A public electricity utility needs an unmanned patrol vehicle for its outdoor substations: a four-wheel inspection robot that drives the paved lanes by itself and stops at stored points. There it reads gauges, insulators and joints tens of metres away, by day and night, in visible and thermal pictures. Today staff walk these rounds in heat and rain, close to live plant. The robot must see obstacles ahead, send its pictures over the site's radio network and recharge unattended. Ordinary maintenance crews will look after it.

The utility buys by open tender. This is a premium product, but bids are compared on price.

The charging docks exist already. Each has two spring contacts, 64 mm apart across the lane, that rise to 90 mm above the ground and charge a 36 V battery at 10 A.

The maker has a general machine and sheet-metal shop with welding, printing, painting and electronics assembly. Suppliers nearby offer castings, forgings, mouldings, extrusions, rubber parts, gears and springs.

| Need | Target or limit |
|---|---|
| Yearly volume | 200 |
| Mass | at most 100 kg |
| Width and height, cameras at any angle | at most 700 and 1,200 mm |
| Turning round | within a 1.2 m lane |
| Speed | at least 1 m/s |
| Stop from full speed, level lane | within 0.5 m |
| Dry ramp | climb 20°, and park on it without power |
| Ground clearance; standing water | 60 mm; 50 mm |
| Patrol | 5 h, at 250 W average or less |
| Camera aim | all round without unwinding; 25° down to 80° up; repeats within 0.2° |
| Weather | IP54, -10 to +45 °C |
| Emergency stop | to ISO 13850, in reach of a standing person |

# The design

## What the lane and the ramp ask

I budget 70 kg. Adding up the pieces gives about 80 kg, an estimate still to be weighed, so I size drives and brakes for 80 kg.

- **Ramp:** 80 × 9.81 × sin 20° = 268 N, or 268 × 0.165 / 4 = 11 N m a wheel.
- **Uneven paving:** without suspension two wheels may carry everything, 392 N each. At a friction of 0.8 each tyre then takes 314 N sideways.
- **Full-speed stop:** ½ × 80 × 1.3² = 68 J.

## Choices that shape the robot

| Question | Taken | Rejected, and why |
|---|---|---|
| Turning | four driven wheels, no steering | A steered axle at the same 460 mm wheelbase and 35° lock sweeps about 2.3 m; the lane is 1.2 m |
| Carrying the wheel | own axle and bearings | A wheel on the reducer's 14 mm shaft: 84 N m / 269 mm³ = 310 MPa, before the key seat |
| Body | folded sheet tub round a bolted frame | One moulded shell needs a tool over 0.8 m long for 200 a year |
| Holding the cameras | worm gears | A planetary gearhead needs a brake on each axis |
| Leads to the head | slip ring | A cable loop has to unwind |

## Wheels that skid round

The 330 × 80 mm tyres stand on a 500 mm track. Turning on the spot sweeps 2 × √(285² + 386²) = 0.96 m. Scrubbing round needs about 0.8 × 196 N × 230/250 × 0.165 m = 24 N m a wheel.

Each wheel has a 200 W motor on a 40:1 planetary reducer: 0.64 × 40 × 0.9 = 23 N m. I rate it at 20 N m, with 45 N m peak. At 3,000 rpm the robot does 1.3 m/s.

Two 6204 bearings, centres 22 mm apart, carry the 20 mm axle. The side force gives 314 × 165 / 22 = 2.4 kN and the weight adds 0.55 kN, against a static rating of about 6.5 kN. The reducer's shaft enters the axle's hollow head and passes the torque.

The spring brakes hold 0.7 × 40 = 28 N m, or 170 N a tyre. On the ramp the downhill pair alone holds 339 N against 268 N.

## Weight low, electronics dry

The 17 kg battery lies between two bulkheads, with its underside 102 mm above ground. The motors sit beyond the bulkheads. That alone would allow a 380 mm wheelbase; I took 460 mm so that braking on a ramp doesn't tip the robot. Side plates of 8 mm take the wheel loads; the 2 mm tub keeps the weather out.

The tub's rim presses into sponge under the deck's 45° slope, and a skirt hangs outside it. The tower above holds computer, radio and laser scanner. The scanner looks along a plane at 585 mm, so two ultrasonic sensors at 199 mm watch for low obstacles.

## Aiming without unwinding

Pan and tilt each have the same drive: a stepper, a 2:1 belt and a 40-tooth worm wheel. At full current the torque is 0.55 × 80 × 0.44 = 19 N m when slow, and 16 N m for pan, which runs faster. With an efficiency under one half, the worm should hold unpowered; vibration tests must confirm it.

Starting the two housings to 60°/s in a quarter second takes 7 kg × 0.182² × 4.2 = 1 N m, against 8 N m rated for pan. Tilt is nearly balanced and has 10 N m. The worm wheels' 333 N puts at most 333 × 77.5 / 50 = 516 N on a 6008 pan bearing, rated at about 11 kN static, and less on the 6005 tilt bearings, rated at 6.5 kN. The worm's 608 bearing is the weak link: a 19 N m stall would push it endways with 19 / 0.030 = 633 N, nearly half its static rating, where a quarter is the usual limit for so small a bearing. The rated 10 N m gives 333 N against 343 N allowed, so the head board limits both steppers to 1.05 A of their 2 A: 19 × 1.05 / 2 = 10 N m, and 8 N m for pan at speed. As the 0.44 is an estimate, the push at a stall must be measured, and the current lowered if it is too high.

Encoders sit on the pan and tilt axes and resolve 360 / 16,384 = 0.022°. Camera leads run inside the hollow tilt shaft. The wiper needs about 0.05 N m of its motor's 0.3.

## Pieces, materials and processes at 200 a year

| Family | Material | Process, and what it asks |
|---|---|---|
| Tub, deck, tower panels | 5052-H32, 2 mm | laser; tub and deck then bent, with open corners that are welded shut |
| Side plates, bulkheads | 6061-T6, 8 and 10 mm | laser blank; axle pilots cut in one set-up |
| Posts; hood, camera tubes | 6061-T6; 6063-T6 | extruded, with screw ports in the section |
| Neck, head floor, side covers | 6061-T6 | milled; each bearing seat cut with its locating faces |
| Wheel housings | 6061-T6 | turned; both bearings in one bore |
| Axles, hubs, worms | 42CrMo4 | turned from quenched and tempered bar |
| Spindle; tilt shaft | stainless 303; 304 | turned, seats ground |
| Rims | A356 | sand cast as a dish, then turned and milled |
| Bumper, scanner plug cover | ABS | moulded with 1° draft; sensor holes drilled later |
| Vent covers | PA12 | powder printed, since the louvres slant |
| Gaskets | EPDM, sponge | laser cut |

Gearmotors, steppers, worm wheels, bearings, seals, battery, scanner, cameras, computer and slip ring are bought.

## Leads, and a stop that needs no software

The harness rises through two grommets into the tower. Power and Ethernet go on through the slip ring. A separate 24 V line is the only supply of the wheel brakes, and the stop button breaks both its poles. The springs then close the brakes even if the motors are still turning and feeding their own bus. A chopper takes the braking energy.

## Building and opening it

1. Weld and coat the tub, lower the frame in with 1 mm a side, and shim that gap at each wheel.
2. Fit gearmotors, wheel housings, posts, battery and drivers, then deck and tower.
3. Build the head on the tower's lid, bolt it down, and hang and fill the camera housings.
4. Bolt on the wheels.

Thumb screws open the tower's right side. Changing the battery means taking off the tower and the middle deck; that buys an unbroken deck, but the utility must say whether its crews can do it. If not, tub and frame need a battery door.

## Check against the brief

| Target | Verdict |
|---|---|
| 200 a year | not shown: bumper and plug cover get moulding tools, but the shop's hours have still to be added up |
| 100 kg | met by estimate, about 80 kg; to be weighed |
| 700 mm wide | met: 580 over the tyres, 630 with the head turned diagonally; the rear contact edge proposed below may add up to 60 a side |
| 1,200 mm high | met: 882 + √(184² + 74²) = 1,080 at worst tilt |
| 1.2 m lane | met: 0.96 m over the tyres; the contact edge must fit in the 0.12 m left a side |
| 1 m/s | met: 1.3 m/s |
| Stop in 0.5 m | 1.3² / (2 × 0.3 × 9.81) = 0.29 m at the drivers' limit; to be tested |
| 20° ramp | torque and brakes suffice; to be tested |
| Clearance, water | met: charging contacts are lowest, at 73 mm |
| Dock | contacts 64 mm apart, within the springs' rise; to be tested, as the springs must first ride over the contacts' block. A square edge would catch them, so the block slopes at 30° fore and aft, from 90 down to 74 mm above ground |
| 5 h | met with a new, warm battery if the average stays at 250 W: 36 × 50 = 1,800 Wh against 1,250; cold or aged, it must still give 69 %, to be shown from the cells' data |
| 250 W | electronics, heaters and brakes take about 124 W; the rest to be tested |
| Aim range | met: endless pan, -30° to +90° |
| 0.2° repeat | to be tested |
| IP54 | to be tested |
| -10 to +45 °C | missed: at 45 °C an infrared lamp is estimated at 121 °C against its 110 °C. The lamps' current must come down until they pass a test at 45 °C, with gauges still legible at night. The battery must not charge below freezing, so its 100 W heating film takes the dock's current first: from -10 to +5 °C it needs about 17 kg × 1 kJ/kg K × 15 K = 255 kJ, or 43 minutes, and longer for what the cold draws off |
| Emergency stop | height and colour met: the button is on the tower's rear panel, 615 mm above ground, in a yellow ring; ISO 13850 asks for 0.6 to 1.7 m, and the tub's rear wall would give only 250 mm. That the stop circuit reaches PL c, the standard's least, has still to be worked out |
| Reading at tens of metres, day and night | not shown: what the 30x zoom and the thermal camera resolve there must be worked out from their lenses, then tested with the lamps |
| Obstacles ahead | scanner and ultrasonic sensors look ahead; what they miss above and below the scanner's plane must be worked out |
| Site radio | 802.11n bridge fitted; the utility must confirm that its network takes it |
| Price | not costed; pieces, tools and hours must be priced before the bid |

Other weak spots:

- **Tipping:** the estimated centre of mass is 362 mm high. On a 380 mm wheelbase the robot would tip forward at about 27°, and braking downhill on 20° would have to stay below 0.13 g. The spring brakes ignore any such limit: through the gearbox the downhill pair pulls 339 / 0.9 = 377 N, or 0.14 g after the ramp's 268 N. The 460 mm wheelbase puts the front axle 362 × tan 27° + 40 = 224 mm ahead of the centre of mass, where 377 × 362 / (785 × cos 20°) = 185 mm would just do. The robot now tips at about 32°, and on the ramp at 224/362 × cos 20° - sin 20° = 0.24 g, so the controller lowers the drivers' 0.3 g limit to 0.15 g on slopes above 5°, which the inertial unit reads. Brakes stronger than their rating could use up the margin, so a full-speed stop down a 20° ramp must prove it. Turning takes 24 N m a wheel, above the rated 20, so the controller must keep it below (20/24)² = 69 % of the time, and the motors' heat must be tested as well.
- **Blind rear:** there are no rear sensors and no contact edge. The controller therefore makes it turn round, not reverse. Turning still swings its tail out unseen, so the rear needs a contact edge that reaches round its tyres and stops the wheels, and turns slow enough to end within the edge's give. This is missed: the edge's brackets, its give and that turning speed have still to be worked out.
- **Camera faceplates:** no screw sits at their lower edge, where the gasket is squeezed by only about 6 %. They need the two lower screws that the rear caps have, for which the tubes are already tapped. Watch this in the IP54 test.

The model that follows lacks the rear contact edge, the faceplates' lower screws and a proven current for the lamps. All three must be settled before I release it.

design.py (build123d, millimetres) builds the pieces and their assembly, and ends with product, the parts list, where each made piece names the folder of its shop programs. Its other words: bodies: what moves as one, the first standing still; joins: how the copies of a body hold; joints: a tree, each at 0 in the pose drawn; couples: gears, screws, belts and cables; rolls: how it runs on the floor; cables: drawn only; order: each copy with the way it comes from, and how far; show: about six seconds of the product at work; along: threaded on before the wire is fixed; yearly: how many are made in a year; spec: the ratings, loads, sizes and flows of such a product; drives: what moves each axis; tools: tool points with their payload. Part 1 of 5:

FILE: design.py
"""Four-wheel substation inspection robot. It faces -y; its left is +x."""

import math

from build123d import *


SIDES = (-1, 1)
PITCH = {3: 0.5, 4: 0.7, 5: 0.8, 6: 1.0, 8: 1.25}  # ISO metric coarse
CLEAR = {3: 3.4, 4: 4.5, 5: 5.5, 6: 6.6, 8: 9.0}  # ISO 273 medium
PANEL_HOLE = 22.5  # IEC 60947-5-1 mounting hole
CLINCH_HOLE = 5.4
SLIP = 0.02  # comes off the radius of a pilot
TIGHT = 0.004  # goes on the radius of a k5 bearing seat
REAMED = 0.02  # a dowel's hole is so much under size where it is pressed in, and over size where it slips

# Wheels
TYRE_R, TYRE_W, TREADS, TREAD_DEPTH = 165, 80, 60, 4
TRACK, WHEELBASE = 500, 460
RIM_LIP_R, RIM_HALF, RIM_DISH = 127, 39, 35
RIM_SEAT_R, RIM_WIDTH, BEAD_W, HUMP_W, HUMP_H = 113.9, 63.5, 9, 3, 0.8  # ETRTO rim 9 x 2.50, with flat humps for a tubeless tyre
SEAT_TAPER, HEEL_ROUND, LIP_ROUND, HUMP_ROUND = 5, 2.5, 6, 1.5  # the cone that a bead wedges on, and the radii that it lies and works against
RIM_DROP_R, RIM_WALL = 100, 3  # a bead that lies in the drop centre passes the lip opposite
RIM_INSIDE_R = RIM_DROP_R - RIM_WALL
RIM_BACK, RIM_WEB, RIM_PAD, RIM_FACE = 20, 25, 28, 33
SPOKES, SPOKE_W, SPOKE_SLOT = 5, 36, 14
WHEEL_BOLT_R, WHEEL_PILOT_R = 31.5, 22

# Tub and frame
SHEET = 2
TUB_HALF, TUB_FLOOR, TUB_TOP = 180, 92, 352.5
TUB_LOW, TUB_HIGH = 322, 398  # half lengths at the floor and at the top
TUB_LEAN = math.atan2(TUB_HIGH - TUB_LOW, TUB_TOP - TUB_FLOOR)
PLATE_T, PLATE_HALF, FRAME_LOW, PLATE_TOP = 8, 278, 105, 234
FRAME_SHIM = 1  # the frame goes in with this gap a side; shims of 0.5 to 1.5 close it at each wheel
PLATE_X = TUB_HALF - SHEET - FRAME_SHIM - PLATE_T
BULKHEAD_Y, BULKHEAD_T, BULKHEAD_TOP, BULKHEAD_FOOT = 131, 10, 332, 25
TRAY_Z, TRAY_HALF, TRAY_TOP = 100, 168, 134
BATTERY_W, BATTERY_L, BATTERY_H = 280, 251, 180
PAD_T, PAD_GAP = 5, BULKHEAD_Y - SHEET - BATTERY_L / 2  # sponge pads hold the battery
STRAP_T, STRAP_W, STRAP_Y, STRAP_SCREW_X = 2, 20, 70, 159
SHELF_T, SHELF_Y, SHELF_L, EAR_PITCH, EAR_T = 4, 232, 126, 110, 3
DRIVER_X, POWER_X = 115, 37
CHARGE_Y, CHARGE_H, CHARGE_COLLAR, CHARGE_RIB, CHARGE_RAMP = 256, 14, 6, 3.5, 28
CONTACT_X, CONTACT_T, CONTACT_FLATS, CONTACT_SHANK, CONTACT_STUD = 32, 4, 35, 10, 17
FLANGE_NUT_H = 6  # a ring terminal for 6 mm2 lies between two M6 nuts on each stud
RING_TERMINAL_BARE_HOLE = 6.4  # hole in the palm
RING_TERMINAL_BARE_B = 10  # palm width
RING_TERMINAL_BARE_T = 1.7  # palm thickness
RING_TERMINAL_BARE_L = 23  # length overall
RING_TERMINAL_BARE_TUBE = 5.5  # tube diameter
RING_TERMINAL_BARE_INNER = 3.8  # tube bore
RING_TERMINAL_BARE_BARREL = 8  # tube length for the crimp
CHOPPER_Y, CHOPPER_W, CHOPPER_H, CHOPPER_PITCH = 24, 50, 24, 145  # it hangs under the rear shelf

# Wheel drive, measured outward from the robot's middle
REDUCER_PILOT_R, REDUCER_BOLT_R, REDUCER_SHAFT_R, REDUCER_SHAFT_L, GEARMOTOR_L = 20, 26, 7, 35, 151
HOUSING_RECESS_X, HOUSING_X, HOUSING_PILOT_R, HOUSING_BOLT_R, HOUSING_FLANGE = 174, 174.5, 34, 45, 8
AXLE_X, AXLE_R, INNER_BEARING_X, OUTER_BEARING_X, HUB_X, HUB_L = 176, 10, 212, 234, 248, 26
REDUCER_KEY_L, HUB_KEY_L = 25, 20  # DIN 6885; at 45 N m their flanks bear 160 and 130 MPa
KEY, KEY_DEEP = 5, 3  # DIN 6885 for the reducer's shaft of 14
WHEEL_BEARING = (20, 47, 14)
LOCK_NUT_R, LOCK_FACE_R, LOCK_NUT_H, LOCK_SLOT_DEEP = 16, 13, 6, 2  # KM4 to DIN 981; 60 N m give 16 kN, and 100 MPa on the hub's end
TAB_WASHER_R, TAB_WASHER_T, TAB_W, TAB_FOOT_R = 18, 1, 4, 8.5  # MB4 to DIN 5406

# Deck and bumper
DECK_HALF, DECK_LONG, DECK_LOW, DECK_EDGE, DECK_TOP = 200, 418, 320, 340, 368
DECK_CORNER, DECK_SPLIT, DECK_SLOPE = 55, 178, DECK_TOP - DECK_EDGE
CORNER_SHRINK = 2 - math.sqrt(2)  # a 45 degree corner shortens so much for each mm that its outline is set in
TUB_CORNER = DECK_CORNER - (DECK_HALF - TUB_HALF) * CORNER_SHRINK
DECK_SCREW_IN, DECK_SCREW_Y, DECK_END_SCREW_X = 10, (0, 156, 255), 75
RAIL_HALF, END_RAIL_HALF = 270, 90
DECK_SEAL_IN, DECK_SEAL_W, DECK_SEAL_T = 15, 15, 5  # sponge under the deck's slope; the tub's rim squeezes it by a third
SPONGE_T, SPONGE_GAP, SEAM_GAP = 3, 2, 2.2  # sponge seals: free, fitted, and fitted in the deck's seams
FOOT_T, FOOT_GAP = 5, 3.3  # the thicker sponge under the tower, free and fitted
BEAM_T, BEAM_H = 4, 30  # a beam between the posts bears the deck under front and rear panel; sponge and rack bend it by 0.1
RIB_W, RIB_H, RIB_SIDE, RIB_LIP = 25, 11, 4, 1.5
GUTTER = 6  # between tower and rib; it is open above and runs out over both slopes of the deck
BUMPER_FACE, BUMPER_HALF, BUMPER_FACE_HALF, BUMPER_WALL = 404, 138, 132, 3
BUMPER_LOW, BUMPER_TAB, BUMPER_CHIN, BUMPER_BROW, BUMPER_TOP, DRAFT = 94, 120, 147, 256, 277, 1
BROW_BLEND, BUMPER_BLEND, CHIN_SLOTS, CHIN_SLOT_PITCH = 25, 6, 9, 22.5
SONAR_X, SONAR_Z, LAMP_Y = 114, 199, -345
ANTENNA_X, ANTENNA_Y = 130, 225  # they leave room for a hand at the stop button
SPEAKER_HALF, SPEAKER_DEEP = 55, 25

# Tower
TOWER_HALF, TOWER_LONG, TOWER_TOP, PANEL_T, LID_T = 160, 163, 660, 2, 5
LID_LONG = TOWER_LONG - PANEL_T - SPONGE_GAP
POST, POST_LOW, POST_BOLT_Z = 20, 260, (275, 320)
POST_REBATE, CORNER_SEAL = 5.5, 8  # a sponge strip in each post's outer rebate seals the joint of two panels
POST_X, POST_Y = TOWER_HALF - PANEL_T - POST / 2, TOWER_LONG - PANEL_T - POST / 2
PANEL_LOW, PANEL_TOP = DECK_TOP + FOOT_GAP, TOWER_TOP - LID_T - SPONGE_GAP
FRONT_SCREW_Z, SIDE_SCREW_Z, BEAM_SCREW_Z = (424, 591), (508, 622), DECK_TOP - SHEET - BEAM_H / 2
RECESS_HALF, RECESS_LOW, RECESS_TOP, RECESS_BACK = 77.5, 383, 650, -100
DRAIN_X = (35, RECESS_HALF)
SCANNER_Z, SCANNER_HALF, SCANNER_DEEP, SCANNER_H = 462, 75, 160, 185
PLUG_COVER_DEEP, PLUG_COVER_SCREW_X, PLUG_COVER_SCREW_Z = 98, 50, 425
MICROPHONE = (116, 575)
STOP_BUTTON = (75, 615)  # on the rear panel; ISO 13850 asks for a height of 600 at least
MICROPHONE_HOLE = 6.4  # takes the capsule of 6 when it is powder coated
VENT_Z, FAN_SIDE, FAN_PITCH = (425, 600), 60, 50  # the fan's inlet and the outlet
VENT_HALF, LOUVRE_T, FILTER_D, FILTER_T = 40, 8, 60, 6
GLAND_HOLE, GLAND_X, GLAND_H, GLAND_LEAD = 12.2, 24, 21, 4  # M12 cable glands to EN 62444, one a lead
GROMMET_X, GROMMET_Y = 108, -106
BUFFER_H, RACK_T, RACK_HALF, RACK_RISE, RACK_Y, RACK_PITCH = 15, 4, 108, 80, 70, 62
RACK_Z = DECK_TOP + BUFFER_H
CONTROLLER_W, CONTROLLER_L, CONTROLLER_Y, BOARD_T, BOARD_RISE, BOARD_MARGIN = 120, 70, -34, 1.6, 10, 4
RACK_FRONT, RACK_TONGUE = CONTROLLER_Y - CONTROLLER_L / 2 - 2, CONTROLLER_W / 2 + 16  # the upper shelf's tongue carries the controller over the computer's plugs
PORT_Y, PORT_H, PLUG_L = RACK_Y - 61, 25, 40  # the computer's sockets, and the length of a D-sub hood, the longest of their plugs
COMPUTER_SOCKETS = {"power": (-74, 16), "Ethernet": (-52, 16), "controller": (-18, 31), "inertial": (22, 31), "microphone": (58, 10), "loudspeaker": (74, 10)}  # x and width

# Neck and head
NECK_FLANGE, NECK_FLANGE_T, NECK_SIDE, NECK_H, NECK_BOLT, NECK_BORE_R = 164, 8, 134, 62, 69, 61
NECK_SEAL, NECK_GROOVE_W, NECK_GROOVE_DEEP = 88, 4, 2.4  # O-ring round the cable hole
NECK_CORNER, NECK_HOLLOWS, NECK_HOLLOW_DEEP = 24, ((17, 73, 0), (10.5, 69.2, -13), (10.5, 69.2, 13)), 52  # holes that lighten each corner: size, radius and angle
WEEP_D, WEEP_Y, WEEP_GROOVE_W, WEEP_GROOVE_DEEP = 5.5, 56, 8, 3  # the neck's well drains astern onto the lid, outside the O-ring
NECK_PLATE_W, NECK_PLATE_H, NECK_PLATE_Z = 50, 36, 35
FLOOR_Z, FLOOR_T, COLLAR_W, COLLAR_L, COLLAR_H = 745, 12, 150, 144, 20
TILT_Z, HEAD_R, HOOD_HALF, HOOD_WALL, HOOD_PORT_R = 882, 80, 79, 3, 73
GASKET_T, GASKET_GAP, COVER_T, COVER_BEVEL, COVER_SEAT = 1, 0.8, 19, 14, 4.5
GASKET_SINK = (GASKET_T + GASKET_GAP) / 2  # a gasket is drawn free, evenly into both faces
COVER_X = HOOD_HALF + GASKET_GAP
SHIM_T = 0.5  # DIN 988 shims, chosen in steps of 0.05, take the end play out of tilt shaft and worms
CLIP_X = COVER_X - SHIM_T
HOOD_SCREW_X, HOOD_SCREW_Z = 52, 765
FLOOR_RIB_T, FLOOR_RIB_H, COVER_DOWEL, COVER_DOWEL_IN = 8, 28, 5, 5
PAN_BEARING, TILT_BEARING, WORM_BEARING = (40, 68, 15), (25, 47, 12), (8, 22, 7)
COVER_BORE = TILT_BEARING[1] + 0.01
PAN_HUB_Z, PAN_LOW_Z, PAN_HIGH_Z, PAN_HUB_BOLT_R, SPINDLE_BOLT_R = 678, 687, 737, 43, 31
SHAFT_R, SHAFT_BORE_R, STUB_R = 12.5, 6, 10
WHEEL_KEY, WHEEL_KEY_H, WHEEL_KEY_L, WHEEL_KEY_DEEP, KEYWAY_TO = 8, 7, 20, 4, 15.8  # DIN 6885 for a shaft of 25
STUB_KEY, STUB_KEY_L, STUB_KEY_DEEP, STUB_KEYWAY_TO = 4, 14, 2.5, 11.8  # at the tilt shaft's ends; smaller than a solid shaft takes because they are hollow
MODULE, WHEEL_TEETH, WHEEL_FACE, WHEEL_HUB_L, WORM_PITCH_R, WORM_HALF, BACKLASH = 1.5, 40, 10, 15, 8, 11, 0.02
WORM_LEAD, WORM_CENTRES = math.pi * MODULE, WORM_PITCH_R + MODULE * WHEEL_TEETH / 2
CARRIER_BACK, CARRIER_END, CARRIER_HALF, CARRIER_LOW, CARRIER_FOOT, CARRIER_TOE, FAR_BEARING = 46, 33, 14, 15, 8, 26, 22
MOTOR_PLATE_T, MOTOR_SHIFT, MOTOR_RISE = 4, 3, 69.65  # the rise suits a belt of 200
BELT_SLACK, BELT_TAKE_UP = 5, 1  # the stepper slides in to let the belt over the pulleys' flanges, and out to tension it
STEPPER_SIDE, STEPPER_L, STEPPER_PITCH, STEPPER_PILOT = 56.4, 41, 47.14, 38.1  # NEMA 23
BELT_PITCH, BELT_TEETH, WORM_PULLEY, MOTOR_PULLEY = 2, 100, 40, 20
PAN_WORM_Z, TILT_WORM_X = FLOOR_Z + FLOOR_T + CARRIER_LOW, 24
BRACKET_X, BRACKET_T, BRACKET_FOOT, BRACKET_Y = TILT_WORM_X + CARRIER_LOW, 8, 26, (-32, 46)
BRACKET_SHIM, LEDGE = 0.4, 5  # the shim under the bracket, chosen from 0.2 to 0.6 in steps of 0.025, sets the tilt worm's backlash
DOWEL_SLOT_L, DOWEL_SLOT_W = 5, 4.04  # the bracket's rear dowel stands in a slot that points at the front one, so it only keeps the bracket from turning
ENCODER_R, ENCODER_W, READER_T = 22, 10, 7
ENCODER_HUB_R, ENCODER_HUB_L, ENCODER_SCREW_Z = 20.5, 5, 3  # the ring's set screw stands in a hub beside its magnetic track
ENCODER_TRACK_Z = (ENCODER_HUB_L + ENCODER_W) / 2
HEAD_BOARD_W, HEAD_BOARD_L, HEAD_BOARD_AT = 84, 66, (12, 807)
HEAT_BLOCK_L, HEAT_BLOCK_W, BRIDGE_PITCH = 20, 10, 10
GAP_PAD_T, GAP_PAD_GAP = 3, 2.3  # free and fitted: the board squeezes it by 23 %
HEAT_BLOCK_H = BOARD_RISE - GAP_PAD_GAP
TILT_RANGE, OVERRUN, TRIP_X, TRIP_T, LUG_HALF, STOP_R, LIMIT_R = (-30, 90), 3, 69.5, 8, 5, 30, 46
STOP_PIN, LIMIT_BEYOND = 6, 9.5  # the lug trips a sensor between the end of the range and the stop pin
TILT_SWING = (TILT_RANGE[1] - TILT_RANGE[0]) / 2
STOP_ANGLE = TILT_SWING + OVERRUN + math.degrees(math.asin((LUG_HALF + STOP_PIN / 2) / STOP_R))

# Camera housings
OPTIC_X, TUBE_FLAT, TUBE_WALL, TUBE_PAD, TUBE_HALF = 182, 67.5, 2, 8, 152  # flats are measured from the optical axis
FACE_T, CAP_T, FACE_Z = 8, 3, TUBE_HALF + GASKET_GAP
PORTS = [(-60, -27), (60, -27), (-60, 27), (60, 27), (0, 61)]
CAP_PORTS = PORTS + [(-27, -61), (27, -61)]  # the thin rear caps are screwed along their lower edge too
SHIELD_T, SHIELD_GAP, SHIELD_HALF, SHIELD_SCREW_Z = 1.2, 5, 184, 125
TUBE_RIB_R, TUBE_RIB_IN = 5, 6.5  # the two ribs that take the shield's screws meet the wall at their full width
FLANGE_R, FLANGE_T, FLANGE_BOLT_R = 32, 14, 25
FLANGE_SHOULDER, SPIGOT_R, FLANGE_L = 6, 15, FLANGE_T + TUBE_PAD
CORD, CORD_GROOVE_W, CORD_GROOVE_DEEP = 1.5, 2, 1.15  # the flange's two O-rings
SLED_W, SLED_H, SLED_WALL, SLED_Z = 40, 35, 3, (-120, 112)
SLED_SCREW_X, SLED_SCREW_Z = 15, 106
SLED_TOP = SLED_H + TUBE_WALL - TUBE_FLAT
WINDOW_R, WINDOW_STEP_R, RETAINER_BOLT_R, RETAINER_T = 27, 31, 34.5, 2
BEZEL_R, BEZEL_BORE_R, BEZEL_SINK, BEZEL_BOLT_R = 41, 30, 4.8, 37.5
IR_X, IR_Y, IR_R = 20, 50, 9
LAMP_BOARD_W, LAMP_BOARD_L, LAMP_BOARD_Y, LAMP_BOARD_SCREW_X, LAMP_BOARD_GAP = 62, 16, 47.5, 7, 5
WIPER_Y, WIPER_PARK, WIPER_HUB_L, WIPER_HUB_T, WIPER_W = -55, 45, 21, 10, 6
BLADE_FROM, BLADE_L, BLADE_H, HOLDER_T = 25, 58, 4, 4
LEAF_T, LEAF_RAMP, LEAF_SET = 0.4, (30, 42), 5  # the arm is bent 5 degrees further than it sits, and presses with 1 N


# ---------------------------------------------------------------- features that many pieces share

def seat(point, normal, across=None):
    """A place whose z points along the normal: out of a hole's mouth, or toward a screw's head."""
    return Plane(point, x_dir=across, z_dir=normal).location


def sunk(places, depth):
    return [place * Pos(0, 0, -depth) for place in places]


def turned_over(places, depth=0):
    """The same axes, entered from the far side of a wall."""
    return [place * Pos(0, 0, -depth) * Rot(180, 0, 0) for place in places]


def within(frames, places):
    return [frame * place for frame in frames for place in places]


def circle_of(radius, count, z=0, start=45):
    return [Rot(0, 0, start + 360 * k / count) * Pos(radius, 0, z) for k in range(count)]


def grid(xs, ys, z=0):
    return [Pos(x, y, z) for x in xs for y in ys]


def both(value):
    return (-value, value)


def chamfered(profile):
    """Plain corners of a profile; a third number is that corner's chamfer."""
    points = []
    for before, corner, after in zip(profile[-1:] + profile[:-1], profile, profile[1:] + profile[:1]):
        if len(corner) == 2:
            points.append(corner)
            continue
        for other in (before, after):
            share = corner[2] / math.dist(corner[:2], other[:2])
            points.append(tuple(a + (b - a) * share for a, b in zip(corner[:2], other[:2])))
    return points


def outline(points, plane=Plane.XY, radius=0):
    """A sketch of straight lines, wound so that it extrudes along the plane's normal."""
    points = chamfered(list(points))
    if sum(a[0] * b[1] - a[1] * b[0] for a, b in zip(points, points[1:] + points[:1])) < 0:
        points.reverse()
    with BuildSketch(plane) as sketch:
        Polygon(*points, align=None)
        if radius:
            fillet(sketch.vertices(), radius)
    return sketch.sketch


def spin(profile, mode=Mode.ADD):
    """Revolves a profile of (radius, height) about z."""
    revolve(outline(profile, Plane.XZ), Axis.Z, mode=mode)


def tube_profile(inner, outer, length, edge=0.5):
    return [(inner, 0, edge), (outer, 0, edge), (outer, length, edge), (inner, length, edge)]


def block(x, y, z, radius=0, mode=Mode.ADD):
    """A block between two values on each axis, with rounded upright corners."""
    base = outline([(x[0], y[0]), (x[1], y[0]), (x[1], y[1]), (x[0], y[1])], Plane.XY.offset(z[0]), radius)
    extrude(base, z[1] - z[0], mode=mode)


def rounds(places, profile, mode):
    solid = Solid.revolve(outline(profile, Plane.XZ).face(), 360, Axis.Z)
    add([solid.moved(place) for place in places], mode=mode)


def boss(places, d, height):
    rounds(places, [(0, 0), (d / 2, 0), (d / 2, height), (0, height)], Mode.ADD)


def drill(places, d, depth, above=0):
    rounds(places, [(0, above), (d / 2, above), (d / 2, -depth), (0, -depth)], Mode.SUBTRACT)


def drill_blind(places, d, depth):
    rounds(places, [(0, 0), (d / 2, 0), (d / 2, -depth), (0, -depth - 0.3 * d)], Mode.SUBTRACT)


def tap_blind(places, d, depth):
    """A thread, and the tap drill's hole that runs on beyond it."""
    core, deep = (d - PITCH[d]) / 2, depth + 2 * PITCH[d]
    rounds(places, [(0, 0), (d / 2, 0), (d / 2, -depth), (core, -depth), (core, -deep), (0, -deep - 0.6 * core)], Mode.SUBTRACT)


def countersink(places, d, depth):
    """A hole for an ISO 10642 screw."""
    head, hole = 1.12 * d, CLEAR[d] / 2
    rounds(places, [(0, 0), (head, 0), (hole, hole - head), (hole, -depth), (0, -depth)], Mode.SUBTRACT)


def slots(places, length, width, depth, mode=Mode.SUBTRACT):
    """Round-ended slots along each place's x."""
    with BuildSketch() as slot:
        SlotOverall(length, width)
    solid = Solid.extrude(slot.sketch.face(), (0, 0, -depth))
    add([solid.moved(place) for place in places], mode=mode)


def fold(facets, bends, thickness, count=None, seam=0.15, relief=0.0, radius=None):
    """Sheet metal from its outer facets, each anticlockwise as seen from outside. The pairs in bends are joined by a
    bend whose inner radius is one thickness unless given; other facets that meet leave a seam. The first count facets are built."""
    radius = radius or thickness
    facets = [[Vector(p) for p in facet] for facet in facets]
    sides = [list(zip(f, f[1:] + f[:1])) for f in facets]
    normals = [sum((a.cross(b) for a, b in side), Vector()).normalized() for side in sides]
    flats, hinges = [], {}
    for i, normal in enumerate(normals):
        backs = []
        for k, (a, b) in enumerate(sides[i]):
            j = next((j for j, side in enumerate(sides) for c, d in side if (c - b).length + (d - a).length < 1e-6), None)
            if j is None:
                backs.append(0)
                continue
            angle = normal.get_angle(normals[j])
            reach = radius + thickness * (normal.cross(normals[j]).dot(b - a) > 0)
            bent = (i, j) in bends or (j, i) in bends
            backs.append((reach if bent else thickness) * math.tan(math.radians(angle / 2)) + (0 if bent else seam))
            hinges[i, j] = (k, angle, reach > radius)
        inward = [normal.cross(b - a).normalized() for a, b in sides[i]]
        flat = []
        for k, corner in enumerate(facets[i]):
            c = inward[k - 1].dot(inward[k])
            flat.append(corner + (inward[k - 1] * (backs[k - 1] - c * backs[k]) + inward[k] * (backs[k] - c * backs[k - 1])) / (1 - c * c))
        flats.append(flat)
    solids = [Solid.extrude(Face(Wire.make_polygon(flat)), normal * -thickness) for flat, normal in zip(flats[:count], normals)]
    for i, j in bends:
        (k, angle, convex), m = hinges[i, j], hinges[j, i][0]
        a, b, normal = flats[i][k], flats[i][(k + 1) % len(flats[i])], normals[i]
        way = (b - a).normalized()
        start = a + way * (max(0, (flats[j][(m + 1) % len(flats[j])] - a).dot(way)) + relief)
        end = a + way * (min((b - a).length, (flats[j][m] - a).dot(way)) - relief)
        cut = Face(Wire.make_polygon([start, end, end - normal * thickness, start - normal * thickness]))
        axis = Axis(a - normal * (radius + thickness), way) if convex else Axis(a + normal * radius, -way)
        solids.append(Solid.revolve(cut, angle, axis))
    add(solids)


def fold_strip(points, span, thickness, plane=Plane.XY, radius=None):
    """A strip folded to a line of points and spanning two heights; the metal lies to the left of the line."""
    at = lambda p, z: plane.from_local_coords((*p, z))
    facets = [[at(a, span[0]), at(b, span[0]), at(b, span[1]), at(a, span[1])] for a, b in zip(points, points[1:])]
    fold(facets, [(k, k + 1) for k in range(len(facets) - 1)], thickness, radius=radius)


def octagon(flat):
    k = flat * math.tan(math.pi / 8)
    return [(flat, -k), (flat, k), (k, flat), (-k, flat), (-flat, k), (-flat, -k), (-k, -flat), (k, -flat)]


def arch(radius, low, plane=Plane.XY):
    """The head's side view: a half round on a rectangle."""
    with BuildSketch(plane) as sketch:
        with BuildLine():
            Polyline((-radius, 0), (-radius, low), (radius, low), (radius, 0))
            ThreePointArc((radius, 0), (0, radius), (-radius, 0))
        make_face()
    return sketch.sketch


# ---------------------------------------------------------------- frames, and the seats of screws

HERE = Location()
ENDS = [HERE, Rot(0, 0, 180)]  # front, rear
FLANKS = [seat((0, 0, 0), (s, 0, 0), (0, s, 0)) for s in SIDES]  # right, left: z outward, y up
WHEELS = [seat((0, e * WHEELBASE / 2, TYRE_R), (s, 0, 0), (0, s, 0)) for e in SIDES for s in SIDES]
FRONT_WALL = seat((0, -TUB_LOW, TUB_FLOOR), (0, -math.cos(TUB_LEAN), -math.sin(TUB_LEAN)), (1, 0, 0))
REAR_WALL = ENDS[1] * FRONT_WALL
FORWARD = seat((0, 0, 0), (0, -1, 0), (1, 0, 0))  # x across, y up, z ahead
FACING = [end * FORWARD for end in ENDS]
TILT_ENDS = [Pos(0, 0, TILT_Z) * flank for flank in FLANKS]
TILT_AXIS = seat((0, 0, TILT_Z), (1, 0, 0), (0, 0, 1))  # z along the shaft, x up
OPTICS = [Pos(s * OPTIC_X, 0, TILT_Z) * FORWARD for s in SIDES]  # visible, thermal
TUBES = [OPTICS[0], OPTICS[1] * Rot(0, 180, 0)]  # x toward the head
FACES = [optic * Pos(0, 0, FACE_Z) for optic in OPTICS]
CAPS = [optic * Rot(0, 180, 0) * Pos(0, 0, FACE_Z) for optic in OPTICS]
WIPER = FACES[0] * Pos(0, WIPER_Y, 0) * Rot(0, 0, 90 + WIPER_PARK)  # x along the arm
DRIVES = [Pos(0, -WORM_CENTRES, PAN_WORM_Z), seat((TILT_WORM_X, 0, TILT_Z - WORM_CENTRES), (-1, 0, 0), (0, -1, 0))]  # x along the worm, y to the wheel
WORMS = [drive * seat((0, 0, 0), (-1, 0, 0), (0, 1, 0)) for drive in DRIVES]
STEPPERS = [worm * Pos(shift, -MOTOR_RISE, CARRIER_BACK) for worm, shift in zip(WORMS, (MOTOR_SHIFT, -MOTOR_SHIFT))]
WORM_WHEELS = [Pos(0, 0, PAN_WORM_Z), TILT_AXIS * Pos(0, 0, TILT_WORM_X)]

PLATE_AXLES = grid(both(WHEELBASE / 2), [TYRE_R], PLATE_T)
FRAME_SCREWS = grid(both(BULKHEAD_Y + BULKHEAD_T / 2), (125, 215), PLATE_T)
FRAME_DOWELS = grid(both(BULKHEAD_Y + BULKHEAD_T / 2), [170], PLATE_T)
SIDE_PLATES = within(FLANKS, [Pos(0, 0, PLATE_X)])
BULKHEADS = within(FACING, [Pos(0, 0, BULKHEAD_Y)])
TRAY_SCREWS = turned_over(grid(both(149) + both(161), [113]), SHEET)  # beside the battery
STRAP_SCREWS = grid(both(STRAP_SCREW_X), [0], STRAP_T)
STRAPS = grid([0], both(STRAP_Y), TRAY_Z + SHEET)
STRAP_PADS = turned_over(grid(both(115), [0], BATTERY_H + PAD_GAP)) + [seat((s * (BATTERY_W / 2 + PAD_GAP), 0, 30), (-s, 0, 0), (0, 0, 1)) for s in SIDES]
SHELVES = within(ENDS, [Pos(0, -SHELF_Y, PLATE_TOP)])
SHELF_SCREWS = grid(both(PLATE_X + PLATE_T / 2), (-12, 52), SHELF_T)
SHELF_UNITS = grid((-DRIVER_X, DRIVER_X, -POWER_X, POWER_X), [0], SHELF_T)
EARS = grid([0], both(EAR_PITCH / 2), EAR_T)
CHOPPER = Pos(0, -CHOPPER_Y) * Rot(180, 0, 90)
CHOPPER_EARS = grid([0], both(CHOPPER_PITCH / 2), EAR_T)
HOUSING_BOLTS = circle_of(HOUSING_BOLT_R, 4)
REDUCER_BOLTS = circle_of(REDUCER_BOLT_R, 4)
WHEEL_BOLTS = circle_of(WHEEL_BOLT_R, SPOKES, start=90 + 180 / SPOKES)
BUMPER_SCREWS = grid(both(112), (32, 165))
BUMPER_LEADS = grid(both(GLAND_X), [118])
SONARS = [FORWARD * Pos(x, SONAR_Z, BUMPER_FACE) for x in both(SONAR_X)]
REAR_CONTROLS = grid([72], (112, 62)) + [Pos(-54, 125)]
CHARGER = seat((0, CHARGE_Y, TUB_FLOOR - GASKET_GAP), (0, 0, -1), (1, 0, 0))
CHARGER_SCREWS = grid([0], both(16))
CONTACTS = grid(both(CONTACT_X), [0])
CONTACT_STUDS = turned_over(within([CHARGER], CONTACTS), CHARGE_COLLAR)

DECK_SIDE_SCREWS = [[seat((s * (DECK_HALF - DECK_SCREW_IN), y, DECK_EDGE + DECK_SCREW_IN), (s, 0, 1)) for s in SIDES for y in ys]
                    for ys in ((-DECK_SCREW_Y[1], DECK_SCREW_Y[0], DECK_SCREW_Y[1]), (-DECK_SCREW_Y[2],))]
DECK_NOSE_SCREWS = [seat((x, DECK_SCREW_IN - DECK_LONG, DECK_EDGE + DECK_SCREW_IN), (0, -1, 1)) for x in both(DECK_END_SCREW_X)]
DECK_END_SCREWS = DECK_SIDE_SCREWS[1] + DECK_NOSE_SCREWS
DECK_SCREWS = DECK_SIDE_SCREWS[0] + within(ENDS, DECK_END_SCREWS)
ANTENNAS = grid(both(ANTENNA_X), [ANTENNA_Y], DECK_TOP)
GROMMETS = grid(both(GROMMET_X), [GROMMET_Y], DECK_TOP)
POSTS = grid(both(POST_X), both(POST_Y))
PANEL_SCREWS = grid(both(POST_X), FRONT_SCREW_Z, PANEL_T)
BEAM_SCREWS = grid(both(POST_X), [BEAM_SCREW_Z], BEAM_T)
SIDE_PANEL_SCREWS = grid(both(POST_Y), SIDE_SCREW_Z, PANEL_T)
PANELS = within(FACING, [Pos(0, 0, TOWER_LONG - PANEL_T)])
SIDE_PANELS = within(FLANKS, [Pos(0, 0, TOWER_HALF - PANEL_T)])
RECESS_SCREWS = grid(both(92), (504, 622), PANEL_T)
RECESS = FORWARD * Pos(0, 0, -RECESS_BACK)
SCANNER_SCREWS = grid(both(45), (SCANNER_Z + 30, SCANNER_Z + 150))
PLUG_COVER_SCREWS = grid(both(PLUG_COVER_SCREW_X), [PLUG_COVER_SCREW_Z])
SCANNER_LEADS = grid(both(GLAND_X), [PLUG_COVER_SCREW_Z])
FAN_SCREWS = grid(both(FAN_PITCH / 2), both(FAN_PITCH / 2))
BUFFERS = grid(both(100), (-62, 128))
RACK_POSTS = grid(both(RACK_TONGUE - 7), [RACK_FRONT + 7]) + grid(both(RACK_HALF - 9), [RACK_Y + 46])
COMPUTER_EARS = grid(both(98), (RACK_Y - 30, RACK_Y + 30))
RACK_UNITS = grid((-RACK_PITCH, 0, RACK_PITCH), [RACK_Y])
CONTROLLER_HOLES = grid(both(CONTROLLER_W / 2 - BOARD_MARGIN), both(CONTROLLER_L / 2 - BOARD_MARGIN))
NECK_BOLTS = grid(both(NECK_BOLT), both(NECK_BOLT))
NECK_PLATE = FLANKS[1] * Pos(0, NECK_PLATE_Z, NECK_SIDE / 2)
NECK_PLATE_SCREWS = grid(both(NECK_PLATE_W / 2 - 5), both(NECK_PLATE_H / 2 - 5))

SPINDLE_BOLTS = turned_over(circle_of(SPINDLE_BOLT_R, 4, start=0))
SLIP_RING_SCREWS = turned_over(circle_of(17.5, 3, start=30))
PAN_HUB_BOLTS = circle_of(PAN_HUB_BOLT_R, 4)
CARRIER_SCREWS = grid((-38, -6.5, 25), [-20], CARRIER_FOOT - CARRIER_LOW)
MOTOR_PLATE_SCREWS = grid(both(10.5), both(10.5))
STEPPER_SCREWS = grid(both(STEPPER_PITCH / 2), both(STEPPER_PITCH / 2))
BRACKET_LOW = FLOOR_Z + FLOOR_T + BRACKET_SHIM
BRACKET_SCREWS, BRACKET_DOWELS = (grid([BRACKET_X + 18], ys, BRACKET_LOW + BRACKET_T) for ys in ((-5, 36), (-22, 24)))  # a driver passes beside the heat blocks
DOWEL_SLOT = BRACKET_DOWELS[1] * Rot(0, 0, 90)
READERS = [seat((BRACKET_X, 0, PAN_WORM_Z + WHEEL_FACE / 2 + ENCODER_TRACK_Z), (-1, 0, 0), (0, 1, 0)),
           seat((BRACKET_X + BRACKET_T / 2, 0, TILT_Z - BRACKET_X), (0, 0, 1), (0, 1, 0))]
READER_SCREWS = grid(both(13), [0], EAR_T)
HEAD_BOARD = FLANKS[1] * Pos(*HEAD_BOARD_AT, BRACKET_X + BRACKET_T + BOARD_RISE)
HEAD_BOARD_HOLES = grid(both(30), both(HEAD_BOARD_L / 2 - BOARD_MARGIN))
BRIDGE_PAIRS = [Pos(-31, 1.5), Pos(16, -3.5) * Rot(0, 0, -90)]  # on the head board: pan, tilt
HEAT_BLOCKS = sunk(within([HEAD_BOARD], BRIDGE_PAIRS), BOARD_RISE)
HOOD_PORTS = grid(both(HOOD_PORT_R), [-30]) + [Rot(0, 0, 90 + a) * Pos(HOOD_PORT_R, 0) for a in both(30)]
FLOOR_PORTS = grid(both(HOOD_PORT_R), [-103])
COVER_SCREWS = FLOOR_PORTS + HOOD_PORTS
COVER_DOWELS = grid(both(55), [FLOOR_Z + FLOOR_T / 2 - TILT_Z])
HOOD_SCREWS = within(FACING, grid((-HOOD_SCREW_X, 0, HOOD_SCREW_X), [HOOD_SCREW_Z], HEAD_R))
BLANKING_SCREWS = within([FORWARD], grid(both(29), [857], HEAD_R)) + [Pos(x, 0, TILT_Z) * Rot(a, 0, 0) * Pos(0, 0, HEAD_R) for x in both(62) for a in both(18)]
STOP_PINS = [Rot(0, 0, 90 + a) * Pos(STOP_R, 0) for a in both(STOP_ANGLE)]
LIMITS = [Rot(0, 0, 90 + a) * Pos(LIMIT_R, 0) for a in both(TILT_SWING + LIMIT_BEYOND)]
LIMIT_SCREWS = grid([0], both(7))
FLANGE_X = OPTIC_X - TUBE_FLAT - FLANGE_T
SHAFT_HALF = FLANGE_X + FLANGE_L
FLANGE_BOLTS = circle_of(FLANGE_BOLT_R, 4)
FLANGE_DOWEL = Pos(0, -FLANGE_BOLT_R)
TUBE_PAD_FACE = seat((TUBE_FLAT, 0, 0), (1, 0, 0), (0, 0, -1))
SHIELD_SCREWS = [seat(point + (z,), normal) for z in both(SHIELD_SCREW_Z) for point, normal in (((0, TUBE_FLAT), (0, 1, 0)), ((-TUBE_FLAT, 0), (-1, 0, 0)))]
SLED_SCREWS = [seat((x, -TUBE_FLAT, z), (0, -1, 0)) for x, z in [(0, 0)] + [(x, z) for x in both(SLED_SCREW_X) for z in both(SLED_SCREW_Z)]]
CAMERA_SCREWS, HEATER_SCREWS = ([seat((0, SLED_TOP - SLED_WALL, z), (0, -1, 0)) for z in zs] for zs in ((50, 75), (-110, -70)))
FACE_SCREWS, CAP_SCREWS = ([Pos(x, y) for x, y in ports] for ports in (PORTS, CAP_PORTS))
RETAINER_SCREWS = circle_of(RETAINER_BOLT_R, 4)
BEZEL_SCREWS = circle_of(BEZEL_BOLT_R, 4)
IR_LAMPS = grid(both(IR_X), [IR_Y])
LAMP_BOARD_SCREWS = grid(both(LAMP_BOARD_SCREW_X), [LAMP_BOARD_Y])
WIPER_SCREWS = grid(both(24), [WIPER_Y + 7])


# ---------------------------------------------------------------- tub and frame

def tub_facets():
    """Floor, both sides, then the front wall between its two corners."""
    def ring(half, z):
        x, y = TUB_HALF - TUB_CORNER, half - TUB_CORNER
        return [(-TUB_HALF, -y, z), (-x, -half, z), (x, -half, z), (TUB_HALF, -y, z), (TUB_HALF, y, z), (x, half, z), (-x, half, z), (-TUB_HALF, y, z)]
    low, high = ring(TUB_LOW, TUB_FLOOR), ring(TUB_HIGH, TUB_TOP)
    return [low[::-1]] + [[low[k - 1], low[k], high[k], high[k - 1]] for k in (0, 4, 2, 1, 3, 6, 5, 7)]


def make_tub_floor():
    with BuildPart() as floor:
        fold(tub_facets(), [(0, 1), (0, 2)], SHEET, count=3, seam=0.02, relief=0.8)
        flanges = sunk(WHEELS, -TUB_HALF)
        drill(flanges, 2 * HOUSING_PILOT_R + 1, SHEET)
        drill(within(flanges, HOUSING_BOLTS), CLEAR[8], SHEET)
        drill(sunk(within([CHARGER], CONTACTS), GASKET_GAP), 16.5, SHEET)
        drill(sunk(within([CHARGER], CHARGER_SCREWS), GASKET_GAP), CLEAR[4], SHEET)
    return floor.part


def fold_tub_end():
    facets = tub_facets()
    fold(facets[3:6] + facets[:3], [(0, 1), (0, 2)], SHEET, count=3, seam=0.02)


def make_tub_front():
    with BuildPart() as wall:
        fold_tub_end()
        drill(within([FRONT_WALL], BUMPER_SCREWS), CLEAR[4], SHEET)
        drill(within([FRONT_WALL], BUMPER_LEADS), GLAND_HOLE, SHEET)
    return wall.part


def make_tub_rear():
    with BuildPart() as wall:
        fold_tub_end()
        drill(within([FRONT_WALL], REAR_CONTROLS), PANEL_HOLE, SHEET)
    return wall.part


def under_slope(half, out):
    """The point on the underside of the deck's sloping rim that lies so far out."""
    return out, half + DECK_EDGE - SHEET * math.sqrt(2) - out


def wall_at(z):
    """How far the tub's end wall stands from the middle at that height."""
    return TUB_LOW + (z - TUB_FLOOR) * math.tan(TUB_LEAN)


def rail_section(half, wall, low):
    """A bar between the tub's wall and the deck's slope, just below the seal"""
    high = DECK_EDGE + 5
    return [(wall(low), low), under_slope(half, half - 7), under_slope(half, half - DECK_SEAL_IN), (wall(high), high)]


SIDE_RAIL, END_RAIL = rail_section(DECK_HALF, lambda z: TUB_HALF, DECK_EDGE - 7), rail_section(DECK_LONG, wall_at, DECK_EDGE - 13)


def make_side_rail():
    with BuildPart() as rail:
        extrude(outline(SIDE_RAIL, Plane.XZ), RAIL_HALF, both=True)
        drill(sunk([place for place in DECK_SCREWS if place.position.X > TUB_HALF], SHEET), 4, 16)
    return rail.part


def make_end_rail():
    with BuildPart() as rail:
        extrude(outline([(-y, z) for y, z in END_RAIL], Plane.YZ), END_RAIL_HALF, both=True)
        tap_blind(sunk(DECK_NOSE_SCREWS, SHEET), 4, 10)
    return rail.part


def make_side_plate():
    """x along the robot, y up, z outward"""
    with BuildPart() as plate:
        block(both(PLATE_HALF), (FRAME_LOW, PLATE_TOP), (0, PLATE_T), 8)
        for span in ((-123, -5), (5, 123)):
            block(span, (FRAME_LOW + 12, PLATE_TOP - 12), (0, PLATE_T), 12, Mode.SUBTRACT)
        recess = PLATE_X + PLATE_T - HOUSING_RECESS_X
        rounds(PLATE_AXLES, [(0, 0), (HOUSING_PILOT_R + 0.4, 0), (HOUSING_PILOT_R, -0.4), (HOUSING_PILOT_R, -recess), (REDUCER_PILOT_R, -recess),
                             (REDUCER_PILOT_R, -PLATE_T), (0, -PLATE_T)], Mode.SUBTRACT)
        drill(within(PLATE_AXLES, REDUCER_BOLTS), CLEAR[5], PLATE_T)
        drill(within(PLATE_AXLES, HOUSING_BOLTS), 8, PLATE_T)
        countersink(FRAME_SCREWS, 6, PLATE_T)
        drill(FRAME_DOWELS, 6 - REAMED, PLATE_T)
        tap_blind([SIDE_PLATES[1].inverse() * place for place in sunk(within(SHELVES, SHELF_SCREWS), SHELF_T) if place.position.X > 0], 4, 9)
    return plate.part


def make_frame_shim():
    """Slid down between side plate and tub, round a wheel's axis"""
    with BuildPart() as shim:
        block(both(HOUSING_BOLT_R + 2), (TUB_FLOOR + 2 * SHEET - TYRE_R, PLATE_TOP - TYRE_R), (-FRAME_SHIM, 0), 5)
        drill([HERE], 2 * HOUSING_PILOT_R + 1, FRAME_SHIM)
        drill(HOUSING_BOLTS, CLEAR[8], FRAME_SHIM)
    return shim.part


def make_bulkhead():
    """x across the robot, y up, z toward its end"""
    with BuildPart() as plate:
        block(both(PLATE_X), (TUB_FLOOR + SHEET, BULKHEAD_TOP), (0, BULKHEAD_T))
        block(both(PLATE_X - BULKHEAD_FOOT), (TUB_FLOOR - 40, 112), (0, BULKHEAD_T), 15, Mode.SUBTRACT)  # two feet stand on the tub's floor
        block(both(148), (132, 238), (0, BULKHEAD_T), 15, Mode.SUBTRACT)
        block(both(135), (250, BULKHEAD_TOP + 20), (0, BULKHEAD_T), 15, Mode.SUBTRACT)  # the harness lies here
        for side in SIDES:
            block(sorted((side * (POST_X + POST / 2), side * TUB_HALF)), (PLATE_TOP + 10, BULKHEAD_TOP + 20), (0, BULKHEAD_T), 8, Mode.SUBTRACT)
        edge = lambda places: [BULKHEADS[0].inverse() * place for place in sunk(within(SIDE_PLATES, places), PLATE_T) if place.position.Y < 0]
        tap_blind(edge(FRAME_SCREWS), 6, 14)
        drill_blind(edge(FRAME_DOWELS), 6 + REAMED, 9)
        drill(grid(both(POST_X), POST_BOLT_Z, BULKHEAD_T), 5, BULKHEAD_T)
        drill(sunk(TRAY_SCREWS, SHEET), 5, BULKHEAD_T)
    return plate.part


def make_battery_tray():
    with BuildPart() as tray:
        fold_strip([(-BULKHEAD_Y, TRAY_TOP), (-BULKHEAD_Y, TRAY_Z), (BULKHEAD_Y, TRAY_Z), (BULKHEAD_Y, TRAY_TOP)], both(TRAY_HALF), SHEET, Plane.YZ)
        drill(within(BULKHEADS, TRAY_SCREWS), CLEAR[5], SHEET)
        drill(sunk(within(STRAPS, STRAP_SCREWS), STRAP_T), CLINCH_HOLE, SHEET)
        for span in ((-125, -12), (12, 125)):
            block(span, both(105), (TRAY_Z, TRAY_Z + SHEET), 15, Mode.SUBTRACT)
    return tray.part


def make_battery_strap():
    side, foot, top = BATTERY_W / 2 + PAD_GAP, TRAY_HALF - 1, BATTERY_H + PAD_GAP
    with BuildPart() as strap:
        fold_strip([(-foot, 0), (-side, 0), (-side, top), (side, top), (side, 0), (foot, 0)], both(STRAP_W / 2), STRAP_T, Plane.XZ)
        drill(STRAP_SCREWS, CLEAR[4], STRAP_T)
    return strap.part


def make_drive_shelf():
    """Spreads the heat of drivers and converters into the frame"""
    with BuildPart() as shelf:
        block(both(PLATE_X + PLATE_T - 0.3), both(SHELF_L / 2), (0, SHELF_T), 5)
        slots([place * Pos(math.copysign(5, place.position.X), 0) for place in SHELF_SCREWS], 10 + CLEAR[4], CLEAR[4], SHELF_T)
        drill(sunk(within(SHELF_UNITS, EARS) + within([CHOPPER], CHOPPER_EARS), EAR_T), 4, SHELF_T)
        slots([unit * Rot(0, 0, 90) for unit in SHELF_UNITS[2:]], 84, 40, SHELF_T)
    return shelf.part

def make_charge_block():
    """z points down; its collars insulate the contacts from the tub, its channel keeps them from turning, and its slopes press the dock's springs down"""
    with BuildPart() as body:
        half = [(26 + CHARGE_RAMP, 0), (26 + CHARGE_RAMP, 1), (26, CHARGE_H + CHARGE_RIB)]
        extrude(outline(half + [(-y, z) for y, z in half[::-1]], Plane.YZ), 60, both=True)
        block(both(60), both(CONTACT_FLATS / 2 + 0.1), (CHARGE_H, CHARGE_H + CHARGE_RIB), mode=Mode.SUBTRACT)
        boss(turned_over(CONTACTS), 16, CHARGE_COLLAR)
        drill(sunk(CONTACTS, -CHARGE_H), CONTACT_SHANK + 0.2, CHARGE_H + CHARGE_COLLAR)
        drill(sunk(CONTACTS, -CHARGE_H), CONTACT_SHANK + 4, 1.2)  # for the O-rings under the contacts' heads
        tap_blind(turned_over(CHARGER_SCREWS), 4, 10.5)
    return body.part


def make_charge_gasket():
    with BuildPart() as gasket:
        block(both(60), both(26), (0, GASKET_T), 8)
        drill(sunk(CONTACTS, -GASKET_T), 16.5, GASKET_T)
        drill(sunk(CHARGER_SCREWS, -GASKET_T), CLEAR[4], GASKET_T)
    return gasket.part


CONTACT_R, CONTACT_SHOULDER = CONTACT_FLATS / 2 + 3, -CHARGE_H - CHARGE_COLLAR
CONTACT_END = CONTACT_SHOULDER - CONTACT_STUD
CONTACT_RELIEF = [(3, CONTACT_SHOULDER - 2), (2.3, CONTACT_SHOULDER - 2), (2.3, CONTACT_SHOULDER)]
CONTACT = [(0, CONTACT_END), (3, CONTACT_END, 0.6), *CONTACT_RELIEF, (CONTACT_SHANK / 2, CONTACT_SHOULDER, 0.3), (CONTACT_SHANK / 2, 0), (CONTACT_R, 0),
           (CONTACT_R, CONTACT_T - 2), (CONTACT_FLATS / 2 - 0.5, CONTACT_T), (0, CONTACT_T)]


def make_charge_contact():
    """Hexagon head and stud in one piece. The first nut seats on its shoulder, so only metal lies in the lug's joint"""
    with BuildPart() as stud:
        spin(CONTACT)
        hexagon(CONTACT_FLATS, (CONTACT_END, CONTACT_T), Mode.INTERSECT)
    return stud.part


# ---------------------------------------------------------------- wheel drive: z points outward along the axle

BORE_R, BEARING_W = WHEEL_BEARING[1] / 2, WHEEL_BEARING[2]
CIRCLIP_X, WHEEL_SEAL_X = HUB_X + 0.05, HUB_X + 2.5
FLANGE_AT, SHOULDER_AT, GROOVE_AT = TUB_HALF - HOUSING_X, INNER_BEARING_X - HOUSING_X, HUB_X - HOUSING_X
HOUSING_L = WHEEL_SEAL_X + 7.5 - HOUSING_X
WHEEL_HOUSING = [(31, 0), (HOUSING_PILOT_R - SLIP, 0, 0.5), (HOUSING_PILOT_R - SLIP, FLANGE_AT), (51, FLANGE_AT), (51, FLANGE_AT + 1.6), (54, FLANGE_AT + 1.6, 0.3),
                 (54, FLANGE_AT + HOUSING_FLANGE, 1), (28, FLANGE_AT + HOUSING_FLANGE, 2),
                 (28, HOUSING_L, 1), (BORE_R, HOUSING_L, 1), (BORE_R, GROOVE_AT + 1.85), (24.75, GROOVE_AT + 1.85), (24.75, GROOVE_AT),
                 (BORE_R, GROOVE_AT), (BORE_R, SHOULDER_AT), (20.5, SHOULDER_AT), (20.5, 6.5), (31, 6.5)]
AXLE_HEAD, AXLE_SEAT, AXLE_NUT = INNER_BEARING_X - AXLE_X, HUB_X - AXLE_X, HUB_X + HUB_L - AXLE_X
AXLE_SOCKET = PLATE_X + REDUCER_SHAFT_L + 1 - AXLE_X
AXLE_KEY_X, REDUCER_KEY_X = HUB_X + 1.3 + HUB_KEY_L / 2, AXLE_X + 1 + REDUCER_KEY_L / 2
AXLE_SLOT, AXLE_L, TAB_SLOT_L, TAB_SLOT_R = REDUCER_KEY_L + 2, AXLE_NUT + 9, 12, TAB_FOOT_R - 0.5
AXLE_RELIEF = [(AXLE_R - 0.01, AXLE_NUT - 2.5), (9.2, AXLE_NUT - 2.5), (9.2, AXLE_NUT - 0.5), (AXLE_R - 0.01, AXLE_NUT - 0.5)]
AXLE = [(REDUCER_SHAFT_R + 0.01, 0, 0.5), (13.5, 0, 1), (13.5, AXLE_HEAD), (AXLE_R + TIGHT, AXLE_HEAD), (AXLE_R + TIGHT, AXLE_SEAT - 1), (AXLE_R - 0.01, AXLE_SEAT),
        *AXLE_RELIEF, (AXLE_R - 0.01, AXLE_L, 0.7), (0, AXLE_L),
        (0, AXLE_SOCKET + 3.9), (6.5, AXLE_SOCKET), (REDUCER_SHAFT_R + 0.01, AXLE_SOCKET)]
HUB_FACE, HUB_FLANGE = TRACK / 2 + RIM_BACK - HUB_X, 8
HUB = [(AXLE_R, 0, 0.5), (15, 0, 1), (15, HUB_FACE - HUB_FLANGE), (39.5, HUB_FACE - HUB_FLANGE, 0.5), (39.5, HUB_FACE, 0.5), (WHEEL_PILOT_R - SLIP, HUB_FACE),
       (WHEEL_PILOT_R - SLIP, HUB_FACE + 3, 0.5), (16, HUB_FACE + 3), (16, HUB_L, 0.5), (AXLE_R, HUB_L, 0.5)]
SPACER_L = OUTER_BEARING_X - INNER_BEARING_X - BEARING_W
AXLE_SPACER = tube_profile(AXLE_R + 0.1, 13.5, SPACER_L)
HOUSING_SPACER = tube_profile(20.5, BORE_R - 0.1, SPACER_L)
RIM_WELL = RIM_WIDTH / 2
RIM_TOE_R = RIM_SEAT_R - BEAD_W * math.tan(math.radians(SEAT_TAPER))
RIM_BEAD, RIM_RAMP, HUMP_R = RIM_WELL - BEAD_W, RIM_WELL - BEAD_W - HUMP_W, RIM_TOE_R + HUMP_H
RIM_DROP = (HUMP_R - RIM_DROP_R - RIM_RAMP, RIM_RAMP - 4)  # the drop centre's floor
RIM_WINDOW = RIM_DROP[1] + RIM_WALL  # the windows end here, on the drop centre's outer wall
RIM_INSIDE = [(RIM_TOE_R - RIM_WALL, -RIM_RAMP - 0.5), (RIM_INSIDE_R, RIM_DROP[0] - 1.3)]
RIM_ROUNDS = {(HUMP_R, RIM_RAMP): HUMP_ROUND, (HUMP_R, RIM_BEAD - HUMP_W / 2): HUMP_ROUND, (RIM_TOE_R, RIM_BEAD): HEEL_ROUND, (RIM_SEAT_R, RIM_WELL): HEEL_ROUND,
              (RIM_LIP_R, RIM_WELL): LIP_ROUND}  # hump, seat and flange of one side, each corner with its radius
RIM_SIDE = [*RIM_ROUNDS, (RIM_LIP_R, RIM_HALF, 0.5), (RIM_LIP_R - 3, RIM_HALF), (RIM_LIP_R - 7, RIM_DISH)]
RIM_FRONT = [*RIM_SIDE[-2:], (113, RIM_DISH), (111, RIM_FACE), (47, RIM_FACE), (42, RIM_PAD)]
RIM = [(WHEEL_PILOT_R, RIM_BACK, 0.5), (45, RIM_BACK), (54, RIM_WEB), (RIM_INSIDE_R, RIM_WEB, 2), *RIM_INSIDE[::-1], (RIM_INSIDE[0][0], -RIM_DISH, 1),
       *[(p[0], -p[1], *p[2:]) for p in RIM_SIDE[::-1]], (RIM_DROP_R, RIM_DROP[0]), (RIM_DROP_R, RIM_DROP[1]), (HUMP_R - 4, RIM_DROP[1]),
       *RIM_SIDE[:-2], *RIM_FRONT, (WHEEL_PILOT_R, RIM_PAD, 0.5)]
VALVE = Rot(0, 0, 270) * seat((RIM_INSIDE_R, 0, 6), (-1, 0, 0))
HUB_CAP = [(19.5, -4.5), (WHEEL_PILOT_R + 0.045, -4.5, 0.5), (WHEEL_PILOT_R + 0.045, 0), (24, 0), (24, 10, 3), (0, 10), (0, 8), (19.5, 8)]


def make_wheel_housing():
    with BuildPart() as housing:
        spin(WHEEL_HOUSING)
        drill(sunk(HOUSING_BOLTS, -FLANGE_AT - HOUSING_FLANGE), CLEAR[8], HOUSING_FLANGE)
    return housing.part


def make_axle():
    with BuildPart() as axle:
        spin(AXLE)
        slots([seat((0, 14, 0), (0, 1, 0), (0, 0, 1))], 2 * AXLE_SLOT, KEY, 14)  # open slot for the reducer's key
        slots([seat((0, AXLE_R, AXLE_KEY_X - AXLE_X), (0, 1, 0), (0, 0, 1))], HUB_KEY_L, 6, 3.5)
        slots([seat((0, AXLE_R, AXLE_L), (0, 1, 0), (0, 0, 1))], 2 * TAB_SLOT_L, TAB_W, AXLE_R - TAB_SLOT_R)  # open slot for the washer's inner tab
    return axle.part


def make_hub():
    with BuildPart() as hub:
        spin(HUB)
        block(both(3), (0, AXLE_R + 2.8), (0, HUB_L), mode=Mode.SUBTRACT)  # DIN 6885 keyway 6
        drill(sunk(WHEEL_BOLTS, -HUB_FACE), 8, HUB_FLANGE)
        drill(circle_of(WHEEL_BOLT_R - 1, SPOKES, HUB_FACE, 90), 12, HUB_FLANGE)  # they lighten the flange
    return hub.part


def make_axle_spacer():
    with BuildPart() as ring:
        spin(AXLE_SPACER)
    return ring.part


def make_housing_spacer():
    with BuildPart() as ring:
        spin(HOUSING_SPACER)
    return ring.part


def rim_section():
    with BuildSketch(Plane.XZ) as section:
        add(outline(RIM))
        for corner, radius in RIM_ROUNDS.items():
            fillet(section.vertices().filter_by(lambda v: math.dist((v.X, abs(v.Y)), corner) < 0.01), radius)
    return section.sketch


def make_rim():
    """Five twin spokes."""
    with BuildPart() as rim:
        revolve(rim_section(), Axis.Z)
        with BuildSketch(Plane.XY.offset(RIM_WINDOW)) as windows:
            Circle(108)
            Circle(51, mode=Mode.SUBTRACT)
            with PolarLocations(65, SPOKES, 90):
                Rectangle(130, SPOKE_W, mode=Mode.SUBTRACT)
            fillet(windows.vertices(), 7)
            with PolarLocations(81, SPOKES, 90):
                SlotOverall(52, SPOKE_SLOT)
        extrude(amount=RIM_FACE - RIM_WINDOW, mode=Mode.SUBTRACT)
        face = max(rim.faces().filter_by_position(Axis.Z, RIM_FACE - 0.01, RIM_FACE + 0.01), key=lambda f: f.area)
        chamfer([edge for wire in face.inner_wires() if wire.bounding_box().center().length > 50 for edge in wire.edges()], 2.5)
        drill(sunk(WHEEL_BOLTS, -RIM_PAD), CLEAR[8], RIM_PAD - RIM_BACK)
        drill([VALVE], 11.5, 6, above=1)  # for a TR412 snap-in valve
    return rim.part


def make_hub_cap():
    with BuildPart() as cap:
        spin(HUB_CAP)
    return cap.part


# ---------------------------------------------------------------- deck and bumper

DECK_PROFILE = [(DECK_HALF, DECK_LOW), (DECK_HALF, DECK_EDGE), (DECK_HALF - DECK_SLOPE, DECK_TOP),
                (DECK_SLOPE - DECK_HALF, DECK_TOP), (-DECK_HALF, DECK_EDGE), (-DECK_HALF, DECK_LOW)]


def make_deck_middle():
    with BuildPart() as deck:
        fold_strip(DECK_PROFILE, both(DECK_SPLIT - SEAM_GAP / 2), SHEET, Plane.XZ)
        drill(DECK_SIDE_SCREWS[0], CLEAR[4], SHEET)
        for post in sunk(POSTS, SHEET - DECK_TOP):
            extrude(post_outline(0.6, 0.5).moved(post), SHEET, mode=Mode.SUBTRACT)
        drill(GROMMETS, 40, SHEET)
        drill(sunk(BUFFERS, -DECK_TOP), CLEAR[4], SHEET)
    return deck.part
